We make fibre raceway for data centres, and our installers need a trumpet drop-out: a flared piece for the open end of our 240 mm channel, where patch cords leave and fall to the racks.
We mould and extrude plastics, fold and punch sheet metal, machine and assemble; suppliers cast, forge, plate, turn and sell standard hardware.

1. Volume: 20,000 a year.
2. Cords up to 3 mm in diameter leave downwards or to either side, bent no tighter than 30 mm. More radius is welcome where room allows, as thicker cords are coming.
3. Cords are laid in from above with their plugs on. They must not touch the sawn channel end, meet a step over 1.5 mm, or find fastenings in their space.
4. The channel is 240 mm wide inside at the top and 96 mm deep. Its walls lean in 2° towards the floor, and the floor corners have a 12 mm radius. Ends are sawn square.
5. Four slotted rails run along the channel's outside: one on each side, 24 mm below the top, and two under the floor, 160 mm apart. Their faces lie 15 mm out from the channel's inside. The mouth is 7 mm wide between lips 2.5 mm thick; the track behind is 15.5 mm wide and 8 mm deep. These may be used for fixing.
6. Room: 50 mm past the sawn end, 35 mm out from the channel's inside faces at the sides and below, and 10 mm above its top edge.
7. Mass: 0.25 kg at most, with everything needed to fit it.
8. Loads: 50 N of cords hanging at the outer edge, and a 100 N pull along the channel.
9. Fitted and removed with bare hands, cords still plugged in. Fingers give 0.5 to 1.5 N m on anything small that is turned.
10. The channel's cover should be able to catch on the piece at each side. The cover's lip is not yet settled.
11. Indoors, dry, 10 to 40 °C.

## Design

**What hangs on the channel's end**

Two loads matter. A pull of 100 N tries to draw the piece off. The cords' 50 N tips it, and is worst at the rim. If the rim stands 39.4 mm past the sawn end, the moment is 50 N × 39.4 mm = 1.97 N m.

The channel offers a smooth inside, a square end and four rails. I use each for one job: the inside locates a sleeve, the end is the stop, and the rails take the clamps. All fastenings then stay outside the cord space.

**How much turn fits in 50 mm**

A cord dropping from a level channel turns 90°. The arc begins 3.4 mm past the sawn end, and every millimetre of radius costs length and reach. The clamps need about 30 mm outside the channel anyway, so I let the flare reach a little further.

| Choice | Option | Result |
|---|---|---|
| Cord face | 33 mm radius | Turns the full 90° with 31 mm of reach, but has only 3 mm in hand for thicker cords |
| | **36 mm radius** | Turns the full 90° with 34 mm of reach, 39 mm past the end |
| | 38 mm radius | A full turn and its rim reach 35.6 mm out, past the 35 mm limit; stopped at 35 mm it turns about 89°, and a plumb cord makes its last degree or so on the rim's 1 mm edge radius |
| | 50 mm radius | At the 50 mm limit it turns only 69°, leaving 21° to a thin rim |
| Skin | Steel, 1 mm | About 37,000 mm² × 1 mm × 7.85 g/cm³ = 290 g, too heavy before any fixing |
| | **Plastic, 3 mm** | About 163 g with its legs |
| Holding | Snap hooks | The rails are plain sections, with nothing across the pull for a hook to catch |
| | Two side clamps | 130 N of friction at the lightest tightening, against 127 N needed |
| | **Four clamps** | 260 N |

I take 36 mm. By the brief's proportion of ten cord diameters it serves cords up to 3.6 mm. The rim's 1 mm edge radius begins only where the quarter turn is complete, so a cord hanging plumb does not bend over it. The flare then reaches 36 − 3 − 0.4 + 1 = 33.6 mm out, which leaves 1.4 mm of the room.

The floor and both side walls carry the same curve, joined by swept corners. The top stays open, so plugs need no threading.

**Crossing the sawn edge**

The sleeve is 239.2 mm wide at the top, which leaves 0.4 mm a side, and it covers 27 mm of the channel. It thins from 3 mm at the throat to 1.2 mm, then ramps to 0.5 mm over its last 2 mm. A cord therefore climbs 0.4 play + 0.27 draft + 0.5 edge = 1.2 mm. The legs lie outside the rails on both sides and keep the sleeve centred, so the play does not gather on one wall.

The sleeve's top corners are cut back 2 mm as a lead-in. The webs behind the flare and a shoulder at each open edge meet the sawn end together and set the depth.

Where the floor leaves the channel's support the wall is 2.8 mm thick. With the cords bunched over 100 mm, the stress is 1,970 N mm ÷ (100 × 2.8² / 6) = 15 MPa. Rigid PVC breaks at about 40 MPa in a short test. A flange 2 mm thick follows each open edge of the flare and stiffens it.

**Four forks on four rails**

Four legs reach back 22 mm along the rails from the stop. Each ends in a fork with a slot 7 mm wide, open towards the channel, so the piece pulls straight off once the clamps are slack. Two webs tie each leg to the flare.

Each clamp is a T-headed M6 screw with a nut:

- The 15 × 6.5 mm head enters the 7 mm mouth lengthwise and turns across the track.
- Two opposite corners of the head are fully round and let it turn. The other two meet the track's walls about 6° past square.
- A neck 6.5 mm square is then drawn back between the lips and stops the screw turning with the nut. It is 3.5 mm long, so 1 mm also stands in the fork.

At 0.5 N m, taking a torque factor of 0.32 for dry plating and a flange on plastic, the clamp force is 0.5 / (0.32 × 0.006) = 260 N. With friction of 0.25, each clamp holds 65 N.

The side clamps sit 72 mm above the channel's floor, so tipping asks 1,970 / 72 = 27 N of them, or 14 N each. Adding a quarter of the 100 N pull gives 39 N, against 65 N.

At 1.5 N m the force is 780 N. The nut's flange has about 80 mm² on the fork, which gives 10 MPa.

**Fingers on a steel nut**

A thread moulded in plastic would carry the clamp force for years and relax. I use a bought steel flange nut and press a plastic knob onto its hexagon. The knob only turns the nut; the steel flange bears on the fork. The knob is 20 mm across, with six lobes. Plain ABS burns more readily than PVC, and the knobs sit above live racks, so they are moulded in a flame-retardant grade, which may cost more.

**Making 20,000 kits**

| Piece | Per kit | Material | Process | What it asks of the shape |
|---|---|---|---|---|
| Trumpet | 1 | PVC | Injection moulded, opening along the channel's axis, no slides | Even 3 mm flare; at least 0.5° of draft on sleeve and legs; slots open along the pull; two gate pads behind the floor's rim |
| T-screw | 4 | Cold-heading steel C10C, zinc plated | Cold headed in two blows, neck squared, thread rolled | Small radius under the head; thread starts 1 mm beyond the neck; chamfered tip |
| Twist knob | 4 | ABS, flame-retardant | Injection moulded, straight pull | Parting under the grip; 1° of draft outside |
| Flange nut M6, DIN 6923 | 4 | Steel, class 8, zinc plated | Bought | None |

PVC is tough and hard to keep alight, which suits the largest piece above live racks. The mould's parting line crosses the throat, where cords run, so it is scraped smooth by hand there.

**From the box to the channel**

1. Press a knob onto each nut at the factory, and pack the kit loose.
2. Run each knob onto its screw in the hand, leaving about 6 mm between head and nut, and slide the screws into the rails from the sawn end.
3. Push the trumpet into the channel until it stops, with its forks passing under the nuts.
4. Draw the screws along the rails by their knobs, up to the ends of the forks' slots. Tighten the four knobs by hand and lay in the cords.

To remove it, lift the cords off the flare, slacken each knob one turn and pull. The screws stay keyed in the rails.

**Check against the brief**

The knobs in the model below do not slip when overtightened; the buyer's answer on row 9 holds up its release.

| Need | Verdict |
|---|---|
| 1. 20,000 a year | Met: every made piece comes from moulding or cold heading |
| 2. Bend of 30 mm or more | Met: the flare turns the full 90° at 36 mm before its rim is rounded, and serves cords up to 3.6 mm |
| 3. Open top, step, clear cord space | Met at nominal sizes: 1.2 mm step against 1.5 mm, no fastening inside. Not shown with tolerances: the channel's width and the moulded edge have 0.3 mm between them, and their spread must be worked out before the mould is cut |
| 4, 5. Fit to channel and rails | To be tested on sawn lengths before the mould is cut |
| 6. Room | Met: 39.4 mm past the end; 33.6 mm out at the rim, 31 mm at the knobs when slackened a turn; 8.5 mm above. Knobs run on in place would start 40 mm out, so they are run onto their screws in the hand, and the screws slid into the rails from the sawn end before the trumpet goes on, which keeps them about 31 mm out |
| 7. Mass | Met: 163 g + 4 × (3.8 + 5.5 + 2) g = 0.21 kg |
| 8. Loads | Met by calculation, with the cords spread over 100 mm and the pull shared by four clamps; clamp friction, and creep of the PVC under clamp and cords, to be tested |
| 9. Bare hands, cords plugged in | Missed for the lightest fingers, though no tools are needed: a knob tightened at 1.5 N m takes 1.5 − 2 × 780 N × 0.001 m / 2π = 1.25 N m to slacken, as the thread's 1 mm pitch then helps, and they give only 0.5 N m. Question to the buyer: may such a knob wait for a stronger hand, or is one that slips when overtightened worth its cost? |
| 10. Cover | To be tested: two hooked tabs are provided, but the lip is not settled |
| 11. Indoors, 10 to 40 °C | To be tested at 40 °C, together with creep |

I accept the first two of these weak spots; the third stays open:

- Off the channel, a knock of more than about 45 N on a fork's tip may break it.
- A cover tab has no gusset and bears perhaps 25 N at its tip, still to be tested.
- The knobs are not captive and come off after nearly eleven turns. One could then drop into a live rack with its steel nut, so the screw's tip must be upset once the nut is on, which is not in the model yet.

design.py (build123d, millimetres) builds the pieces and their assembly, and ends with product, the parts list, where each made piece names the folder of its shop programs. Its other words: bodies: what moves as one, the first standing still; joins: how the copies of a body hold; joints: a tree, each at 0 in the pose drawn; after: joints that move first; holds_by: the pair that keeps a setting, or hand, or load; stops: copies that meet at the end of a range; order: each copy with the way it comes from, and how far; show: about six seconds of the product at work; stands: false if it is held, hung or bolted down; mounted: what a wall, door or bench holds; comes_out: pulls right out; part_of: the larger machine; carries: the load of its use; yearly: how many are made in a year; spec: the ratings, loads, sizes and flows of such a product; tools: tool points with their payload.

FILE: design.py
"""Trumpet drop-out for a 240 mm fibre raceway, standing on its sleeve: the channel's axis is z, its open top faces -y."""
from math import radians, sqrt, tan

from build123d import *


# The maker's own channel, which follows no public standard
CHANNEL_W = 240  # inside, at the top
RAIL_H = 15  # from the inside of the wall to the face of a rail
LIP_T, MOUTH_W, TRACK_W = 2.5, 7, 15.5  # a rail's lips, the gap between them, and the track under them
PLAY = 0.4  # between channel and sleeve, a side

# Trumpet
WIDTH, HEIGHT, LENGTH = 307.2, 129.6, 66.4  # over the rim
WALL = 3
BEND_R = 36  # of the cord face, which turns the full 90° before the rim is rounded
CORNER_R = 12  # outside of the sleeve
LEAN = 2  # the side walls open toward the top
RIM_R, ROOT_R, EDGE_BREAK = 1, 0.5, 0.4
SLEEVE_EDGE, EDGE_LAND, EDGE_RAMP = 1.2, 0.5, 2  # with play and draft, a cord climbs a step of 1.2
LEAD_L, LEAD_H = 13, 2  # the sleeve's top corners are cut back
STOP_Z = 27  # webs and flanges meet the channel's sawn end here
FLANGE_W, FLANGE_T = 8, 2
LEG_W, LEG_T, LEG_TIP_Z = 17.5, 2.5, 5
TIP_T, TIP_RAMP, TIP_R = 1.8, 2.5, 1  # the forks' tips ride up onto the rails
SLOT_W, SLOT_L, SLOT_LEAD_R = 7, 14.5, 2.5
WEB_T = 1.8
SIDE_LEG_Y = 24
FLOOR_LEG_PITCH = 160  # forked like the side legs
TAB_W, TAB_T, TAB_H = 8, 3, 8.5
TAB_STEM, TAB_NECK, TAB_LAND = 4.5, 4.5, 1
PAD_W, PAD_L, PAD_T, PAD_PITCH = 9, 4, 2.5, 160  # gate pads behind the floor's rim, out of the cords' way
WEB_MARK_W, WEB_MARK_DEPTH = 8, 0.4  # ejector blades on the webs' ends
MARK_D, MARK_DEPTH = 10, 0.2  # ejector marks on the back of the flare
SIDE_MARKS = ((22, 9), (18, 57), (13, 90), (8, 112))  # out from the wall, along it
FLOOR_MARKS = ((18, 0), (18, 45))
DRAFT, RIB_DRAFT = 1, 0.5

# T-screw: the head enters a rail lengthwise and turns until its two square corners meet the track's walls.
# Drawn back, the square neck lies between the lips and in the fork, so that the head can't turn either way
THREAD_D, PITCH, SHANK_L = 6, 1, 16
HEAD_PLAY, HEAD_H, HEAD_CORNER_R = 0.5, 2.5, 0.5
HEAD_L, HEAD_W = TRACK_W - HEAD_PLAY, MOUTH_W - HEAD_PLAY  # the neck is as wide as the head
NECK_L, NECK_CORNER_R = 3.5, 0.8
PIP_D, PIP_H = 4, 0.6
SHOULDER_R, TIP_CHAMFER, RUN_OUT = 0.2, 0.6, 1

# Smooth flange nut, DIN 6923 M6: its steel flange bears on the fork
NUT_AF, NUT_H, NUT_TOP_D = 10, 6, 9.5
NUT_FLANGE_D, NUT_FLANGE_T, NUT_CONE_H = 14.2, 1.1, 0.9

# Twist knob, pressed onto the nut's hexagon; it only turns the nut
KNOB_D, KNOB_H, KNOB_EDGE_R, KNOB_HOLE_D = 20, 10.5, 0.8, 6.6
LOBES, FLUTE_R, FLUTE_DEPTH, LOBE_R = 6, 7, 1.2, 3
COLLAR_AF, COLLAR_H = 15, 2.5
KNOB_Z, KNOB_TOP = 1.5, 2  # its height over the fork, and the wall over the pocket
POCKET_AF, POCKET_CORNER_R = 10.2, 0.5
GRIP_RIBS, GRIP_AF, GRIP_RIB_R = 3, 9.6, 0.3  # crush ribs grip any nut from 9.78 to 10

SLEEVE_W = CHANNEL_W - 2 * PLAY
LEG_GAP = RAIL_H + PLAY
REACH = (WIDTH - SLEEVE_W) / 2  # of the flare, beyond the sleeve
FLOOR_Y = HEIGHT - REACH
THROAT_Z = LENGTH - sqrt(BEND_R**2 - (BEND_R - WALL - REACH) ** 2)  # where the flare begins
BEND_CENTRE = (BEND_R - WALL, THROAT_Z)
RIM_Z = THROAT_Z + sqrt((BEND_R - WALL) ** 2 - (BEND_R - WALL - REACH) ** 2)  # the rim's lower edge
FLOOR_X = SLEEVE_W / 2 - FLOOR_Y * tan(radians(LEAN))
SLOT_Z = LEG_TIP_Z + SLOT_L - SLOT_W / 2  # centre of the slot's round end
NECK_FLAT = HEAD_W / 2 - NECK_CORNER_R
SCREW_Z = SLOT_Z + sqrt((SLOT_W / 2 - NECK_CORNER_R) ** 2 - NECK_FLAT**2) - NECK_FLAT  # the neck's corners meet that end
SLOPE, RIB_SLOPE = tan(radians(DRAFT)), tan(radians(RIB_DRAFT))
UP = (Align.CENTER, Align.CENTER, Align.MIN)
OPEN_TOP = Plane((0, 0, THROAT_Z), x_dir=(1, 0, 0), z_dir=(0, 1, -SLOPE))  # face of the edge flanges


def on_side(y):
    """A place on the outside of the right wall: x points out, y along the wall."""
    return Location((SLEEVE_W / 2, 0, 0), (0, 0, LEAN)) * Pos(0, y, 0)


def on_floor(x):
    return Location((x, FLOOR_Y, 0), (0, 0, 90))


def leg_faces(z):
    """How far a leg's inner and outer face stand off the sleeve at this height."""
    grown = (z - LEG_TIP_Z) * RIB_SLOPE
    return LEG_GAP - grown, LEG_GAP + LEG_T + grown


def flare_band(outer_r, inner_r):
    """A band round the centre of the bend, from the throat to the rim."""
    with BuildSketch() as band:
        with Locations(BEND_CENTRE):
            Circle(outer_r)
            Circle(inner_r, mode=Mode.SUBTRACT)
        Polygon((-2 * WALL, THROAT_Z), (REACH - (RIM_Z - THROAT_Z) * SLOPE, THROAT_Z), (REACH, RIM_Z), (REACH - 2 * WALL * SLOPE, RIM_Z + 2 * WALL),
                (-2 * WALL, RIM_Z + 2 * WALL), align=None, mode=Mode.INTERSECT)
    return band.sketch


def round_the_u(section):
    """A section swept along both walls and the floor."""
    start = on_side(-2 * FLANGE_T)
    x, y, _ = start.position
    with BuildPart() as swept:
        with BuildLine() as u_line:
            FilletPolyline((x, y), (FLOOR_X, FLOOR_Y), (-FLOOR_X, FLOOR_Y), (-x, y), radius=CORNER_R)
        with BuildSketch(Plane(start * Plane.XZ.location)):
            add(section)
        sweep(path=u_line.line)
    return swept.part


def edge_flange():
    """The band that stiffens the right wall's open edge and ends in a shoulder."""
    with BuildPart() as flange:
        with BuildSketch(Plane(on_side(0) * Plane.XZ.location)):
            add(flare_band(BEND_R - WALL / 2, BEND_R - FLANGE_W))
            shoulder = FLANGE_W - WALL
            Polygon((-WALL / 2, STOP_Z), (shoulder - (THROAT_Z - STOP_Z) * SLOPE, STOP_Z), (shoulder, THROAT_Z), (-WALL / 2, THROAT_Z), align=None)
        extrude(amount=2 * FLANGE_T, both=True)
        split(bisect_by=OPEN_TOP.offset(FLANGE_T), keep=Keep.BOTTOM)
    return flange.part


def edge_break():
    """What a chamfer takes off the right flare's open edge."""
    throat = Plane((SLEEVE_W / 2 - WALL, 0, THROAT_Z), x_dir=(1, 0, 0), z_dir=(0, SLOPE, 1))
    with BuildPart() as strip:
        with BuildSketch(throat):
            Polygon((-EDGE_BREAK, -EDGE_BREAK), (2 * EDGE_BREAK, -EDGE_BREAK), (-EDGE_BREAK, 2 * EDGE_BREAK), align=None)
        revolve(axis=Axis(throat.origin + (BEND_R, 0, 0), OPEN_TOP.z_dir), revolution_arc=100)  # runs out past the rim
    return strip.part


def forked_leg():
    """A leg that lies on a rail of the channel, tied to the back of the flare by two webs."""
    ramp_z, outer = LEG_TIP_Z + TIP_RAMP, leg_faces(LEG_TIP_Z)[1]
    with BuildPart() as leg:
        with BuildSketch(Plane.XZ):
            Polygon((-WALL / 2, STOP_Z), (leg_faces(STOP_Z)[0], STOP_Z), (leg_faces(ramp_z)[0], ramp_z), (outer - TIP_T, LEG_TIP_Z), (outer, LEG_TIP_Z),
                    (leg_faces(LENGTH)[1], LENGTH), (-WALL / 2, LENGTH), align=None)
            with Locations(BEND_CENTRE):
                Circle(BEND_R - WALL / 3, mode=Mode.INTERSECT)
            with Locations((LEG_GAP / 2, STOP_Z)):
                Rectangle(WEB_MARK_W, 2 * WEB_MARK_DEPTH, mode=Mode.SUBTRACT)
        extrude(amount=LEG_W, both=True)
        with BuildSketch(Plane.YZ) as fork:
            with BuildLine():
                mouth = SLOT_W / 2 + (SLOT_Z - LEG_TIP_Z) * RIB_SLOPE
                root = LEG_W / 2 + (LENGTH - LEG_TIP_Z) * RIB_SLOPE
                Polyline((0, LENGTH), (root, LENGTH), (LEG_W / 2, LEG_TIP_Z), (mouth, LEG_TIP_Z), (SLOT_W / 2, SLOT_Z))
                CenterArc((0, SLOT_Z), SLOT_W / 2, 0, 90)
                mirror(about=Plane.YZ)
            make_face()
            tips = fork.vertices().group_by(Axis.Y)[0].sort_by(lambda v: abs(v.X))
            fillet(tips[:2], SLOT_LEAD_R)
            fillet(tips[2:], TIP_R)
        extrude(amount=REACH, both=True, mode=Mode.INTERSECT)
        with BuildSketch(Plane.XY.offset(STOP_Z)):
            with Locations((leg_faces(STOP_Z)[0], 0)):
                Rectangle(REACH, LEG_W - 2 * WEB_T + 2 * (STOP_Z - LEG_TIP_Z) * RIB_SLOPE, align=(Align.MAX, Align.CENTER))
        extrude(amount=LENGTH - STOP_Z, taper=RIB_DRAFT, mode=Mode.SUBTRACT)
    return leg.part


def cover_tab():
    with BuildPart() as tab:
        with BuildSketch(Plane.XZ):
            Ellipse(TAB_W / 2, TAB_T / 2, align=(Align.MIN, Align.CENTER))
        extrude(amount=TAB_H, both=True)
        with BuildSketch():
            Polygon((TAB_LAND / 2, FLANGE_T / 2), (TAB_LAND / 2, -TAB_NECK), (1.5 * TAB_LAND, -TAB_H), (TAB_W - TAB_LAND / 2, -TAB_H),
                    (TAB_W - TAB_LAND / 2, TAB_LAND - TAB_H), (TAB_STEM, -TAB_NECK), (TAB_STEM, FLANGE_T / 2), align=None)
        extrude(amount=TAB_T, both=True, mode=Mode.INTERSECT)
    return Pos(SLEEVE_W / 2 - WALL, 0, THROAT_Z) * tab.part


def gate_pad():
    with BuildPart() as pad:
        with BuildSketch(Plane.XY.offset(RIM_Z + WALL / 2)):  # rooted in the wall
            with Locations((PAD_PITCH / 2, HEIGHT - RIM_R)):
                Rectangle(PAD_W, PAD_L, align=(Align.CENTER, Align.MAX))
        extrude(amount=-PAD_T - WALL / 2, taper=DRAFT)
    return pad.part


def ejector_marks():
    with BuildPart() as marks:
        with Locations(*(on_side(y) * Pos(out, 0) for out, y in SIDE_MARKS), *(on_floor(x) * Pos(out, 0) for out, x in FLOOR_MARKS)):
            Cylinder(MARK_D / 2, LENGTH, align=UP)
        mirror(about=Plane.YZ)
        add(round_the_u(flare_band(BEND_R - WALL + MARK_DEPTH, BEND_R - FLANGE_W)), mode=Mode.INTERSECT)
    return marks.part


def make_trumpet():
    with BuildSketch() as wall:  # the flare, on a sleeve that thins toward its edge
        add(flare_band(BEND_R, BEND_R - WALL))
        edge = -THROAT_Z * RIB_SLOPE
        Polygon((edge - SLEEVE_EDGE, EDGE_RAMP), (edge - EDGE_LAND, 0), (edge, 0), (0, THROAT_Z), (-WALL, THROAT_Z), align=None)
        fillet(wall.vertices().sort_by(Axis.Y)[-1], RIM_R)
    with BuildPart() as trumpet:
        add(round_the_u(wall.sketch))
        add(ejector_marks(), mode=Mode.SUBTRACT)

        # Flanges and legs; the legs are rounded where they leave the wall
        right = [edge_flange(), on_side(SIDE_LEG_Y) * forked_leg(), on_floor(FLOOR_LEG_PITCH / 2) * forked_leg()]
        add([*right, *(r.mirror(Plane.YZ) for r in right)])
        fillet([e for e in trumpet.edges(Select.NEW) if e.center().Z > STOP_Z + ROOT_R and e.center().Y > 2 * FLANGE_T and e.is_interior], ROOT_R)

        # The open top, with the sleeve's lead-in and a broken edge where cords are laid in
        with BuildSketch(Plane.YZ):
            Polygon((-TAB_H, 0), (LEAD_H, 0), ((THROAT_Z - LEAD_L) * SLOPE, LEAD_L), (0, THROAT_Z), (LENGTH * SLOPE, THROAT_Z + LENGTH),
                    (-TAB_H, THROAT_Z + LENGTH), align=None)
        extrude(amount=WIDTH, both=True, mode=Mode.SUBTRACT)
        add([edge_break(), edge_break().mirror(Plane.YZ)], mode=Mode.SUBTRACT)
        right = [cover_tab(), gate_pad()]
        add([*right, *(r.mirror(Plane.YZ) for r in right)])
    return trumpet.part


def head_outline():
    """Two corners are fully round, so that the head turns in the track the way a knob is tightened."""
    with BuildSketch() as head:
        Rectangle(HEAD_L, HEAD_W)
        corners = head.vertices().sort_by(lambda v: v.X * v.Y)
        fillet(corners[:2], HEAD_W / 2)
        fillet(corners[2:], HEAD_CORNER_R)
    return head.sketch


def make_t_screw():
    """The head bears on z = 0, the shank points to +z."""
    with BuildPart() as screw:
        with BuildSketch():  # a disc, cut to the head's outline once the shoulders are rounded
            Circle(HEAD_L)
        extrude(amount=-HEAD_H)
        with BuildSketch():
            RectangleRounded(HEAD_W, HEAD_W, NECK_CORNER_R)
        extrude(amount=NECK_L)
        Cylinder(THREAD_D / 2, SHANK_L, align=UP)
        fillet([e for face in screw.faces().filter_by(Axis.Z) for wire in face.inner_wires() for e in wire.edges()], SHOULDER_R)
        chamfer(screw.edges().sort_by(Axis.Z)[-1], TIP_CHAMFER)
        with BuildSketch():
            add(head_outline())
        extrude(amount=SHANK_L, both=True, mode=Mode.INTERSECT)
        with Locations((0, 0, -HEAD_H - PIP_H)):
            Cone(PIP_D / 2 - PIP_H, PIP_D / 2, PIP_H, align=UP)
    return screw.part


def flange_cone():
    """The top of the nut's flange, on which the knob is seated."""
    with BuildPart() as cone:
        with Locations((0, 0, NUT_FLANGE_T)):
            Cone(NUT_FLANGE_D / 2, NUT_AF / 2, NUT_CONE_H, align=UP)
    return cone.part


def make_flange_nut():
    with BuildPart() as nut:
        with BuildSketch():
            RegularPolygon(NUT_AF / 2, 6, major_radius=False)
        extrude(amount=NUT_H)
        Cone(NUT_TOP_D / 2 + NUT_H / tan(radians(30)), NUT_TOP_D / 2, NUT_H, align=UP, mode=Mode.INTERSECT)  # takes the top corners off
        Cylinder(NUT_FLANGE_D / 2, NUT_FLANGE_T, align=UP)
        add(flange_cone())
        Cylinder(THREAD_D / 2, NUT_H, align=UP, mode=Mode.SUBTRACT)
    return nut.part


def nut_pocket():
    """A hexagon seated on the nut's flange; the crush ribs on every second flat begin above the thin collar."""
    with BuildPart() as pocket:
        with BuildSketch() as hexagon:
            RegularPolygon(POCKET_AF / 2, 6, major_radius=False)
            fillet(hexagon.vertices(), POCKET_CORNER_R)
        extrude(amount=KNOB_H - KNOB_TOP, taper=RIB_DRAFT)
        with Locations((0, 0, COLLAR_H)), PolarLocations(GRIP_AF / 2 + GRIP_RIB_R, GRIP_RIBS, start_angle=30):
            Cylinder(GRIP_RIB_R, KNOB_H, align=UP, mode=Mode.SUBTRACT)
        add(Pos(0, 0, -KNOB_Z) * flange_cone())
    return pocket.part


def make_twist_knob():
    """A hexagon collar on z = 0 under a lobed grip."""
    parting = Plane.XY.offset(COLLAR_H)
    with BuildPart() as knob:
        with BuildSketch(parting) as lobes:
            Circle(KNOB_D / 2)
            with PolarLocations(KNOB_D / 2 - FLUTE_DEPTH + FLUTE_R, LOBES, start_angle=180 / LOBES):
                Circle(FLUTE_R, mode=Mode.SUBTRACT)
            fillet(lobes.vertices(), LOBE_R)
        extrude(amount=KNOB_H - COLLAR_H)
        draft(knob.faces().filter_by(GeomType.CYLINDER), parting, DRAFT)
        fillet(knob.faces().sort_by(Axis.Z)[-1].edges(), KNOB_EDGE_R)
        with BuildSketch(parting):
            RegularPolygon(COLLAR_AF / 2, 6, major_radius=False)
        extrude(amount=-COLLAR_H)
        draft(knob.faces().filter_by(GeomType.PLANE).filter_by(Axis.Z, reverse=True), parting, -DRAFT)
        add(nut_pocket(), mode=Mode.SUBTRACT)
        Cylinder(KNOB_HOLE_D / 2, KNOB_H, align=UP, mode=Mode.SUBTRACT)
    return knob.part


# The four clamps as in service, on their forks' outer faces, z pointing out; between head and fork lie the lips of the channel's rail
CLAMP_L = LIP_T + leg_faces(SCREW_Z)[1] - leg_faces(SCREW_Z)[0]
IN_FORK = Plane((leg_faces(SCREW_Z)[1], 0, SCREW_Z), x_dir=(0, 1, 0), z_dir=(1, 0, -RIB_SLOPE)).location
CLAMPS = [on_side(SIDE_LEG_Y) * IN_FORK, on_floor(FLOOR_LEG_PITCH / 2) * IN_FORK, on_floor(-FLOOR_LEG_PITCH / 2) * IN_FORK,
          Location((-SLEEVE_W / 2, 0, 0), (0, 0, 180 - LEAN)) * Pos(0, -SIDE_LEG_Y, 0) * IN_FORK]

if __name__ == "__main__":
    t_screw, flange_nut, twist_knob = make_t_screw(), make_flange_nut(), make_twist_knob()
    assembly = Compound(children=[
        Location((0, 0, 0)) * make_trumpet(),  # Trumpet-1
        *[place * Pos(0, 0, -CLAMP_L) * t_screw for place in CLAMPS],  # T-screw
        *[place * flange_nut for place in CLAMPS],  # Flange nut
        *[place * Pos(0, 0, KNOB_Z) * twist_knob for place in CLAMPS],  # Twist knob
    ])

YELLOW = "#f5bb1c plastic"
AXES = {n: Plane(place) for n, place in enumerate(CLAMPS, 1)}
SCREWS = [f"T-screw-{n}" for n in AXES]
SLACK = {f"twist {n}": 360 for n in AXES}  # one turn frees each fork; the neck stays keyed in its rail for three
product = {
    "name": "Fibre raceway trumpet drop-out, 240 mm",
    "yearly": 20000,
    "part_of": "fibre raceway",
    "pieces": {
        "Trumpet": {"folder": "trumpet", "material": "PVC", "finish": YELLOW},
        "T-screw": {"folder": "t_screw", "material": "cold-heading steel C10C", "finish": "zinc steel",
                    "threads": [{"male": True, "d": THREAD_D, "pitch": PITCH, "from": [0, 0, NECK_L + RUN_OUT], "to": [0, 0, SHANK_L]}]},
        "Twist knob": {"folder": "twist_knob", "material": "ABS, flame-retardant", "finish": YELLOW},
        "Flange nut": {"bought": "flange nut M6, smooth, class 8, zinc plated, DIN 6923", "material": "steel, class 8", "finish": "zinc steel", "grams": 3.8,
                       "threads": [{"male": False, "d": THREAD_D, "pitch": PITCH, "from": [0, 0, 0], "to": [0, 0, NUT_H]}]},
    },
    # The screws stay in the raceway's rails, keyed by their necks, and the trumpet slides off them
    "bodies": {"screws": SCREWS, "trumpet": ["Trumpet-1"], **{f"twist nut {n}": [f"Twist knob-{n}", f"Flange nut-{n}"] for n in AXES}},
    "joins": [[f"Twist knob-{n}", f"Flange nut-{n}", "press"] for n in AXES],
    "joints": [
        # All four knobs hold it, and only at 0; further out it is in the installer's hand
        {"name": "pull off", "type": "slide", "on": "screws", "moves": "trumpet", "at": AXES[1].origin, "axis": [0, 0, 1], "range": [0, STOP_Z],
         "after": SLACK, "comes_out": True, "holds_by": ["Flange nut-1", "Trumpet-1"]},
        *({"name": f"twist {n}", "type": "screw", "on": "screws", "moves": f"twist nut {n}", "at": axis.origin, "axis": axis.z_dir, "pitch": PITCH,
           "range": [0, 360 * (SHANK_L - CLAMP_L) / PITCH], "comes_out": True} for n, axis in AXES.items())],
    # On a channel the webs stop the trumpet at the sawn end, and the screws are slid up to the slots' ends
    "stops": [{"joint": "pull off", "at": 0, "between": ["Trumpet-1", "T-screw-1"]},
              *({"joint": f"twist {n}", "at": 0, "between": [f"Flange nut-{n}", "Trumpet-1"]} for n in AXES)],
    # The kit is shipped loose, and goes together in this order on the channel, which is not drawn
    "order": [*(step for n, axis in AXES.items() for step in (
        {"group": f"clamp {n}", "steps": [{"put": [f"Flange nut-{n}"]}, {"put": [f"Twist knob-{n}"], "from": axis.z_dir, "travel": KNOB_H},
                                          {"put": [f"T-screw-{n}"], "from": -axis.z_dir, "travel": SHANK_L}]},
        {"put": [f"@clamp {n}"], "from": [0, 0, 1], "travel": STOP_Z})),
        {"put": ["Trumpet-1"], "from": [0, 0, 1], "travel": STOP_Z}],
    "show": [{"move": SLACK, "seconds": 1.5}, {"move": {"pull off": STOP_Z}, "seconds": 1.5}, {"move": {"pull off": 0}, "seconds": 1.5},
             {"move": dict.fromkeys(SLACK, 0), "seconds": 1.5}],
    "stands": False,
    "mounted": SCREWS,  # the channel holds their heads, and bears the sleeve and legs as well
    "carries": [{"on": ["Trumpet-1"], "newtons": 50, "way": [0, 1, 0]}],  # the cords, which weigh on the floor in service
    # Sleeve, legs and heads fit the maker's own channel, which follows no public standard
    "spec": {"size": [WIDTH, HEIGHT + TAB_H, LENGTH], "watts": 0,
             "loads": [{"on": "Trumpet-1", "newtons": 100, "way": [0, 0, 1]}, {"joint": "twist 1", "newton_metres": 1.5}],
             # All four knobs release it; they are slackened and stay on their screws
             "swap": {"pull": [0, 0, 1], "grip": "Trumpet-1", "release": "twist 1", "tools": False, "undo": [f"Twist knob-{n}" for n in AXES]}},
}
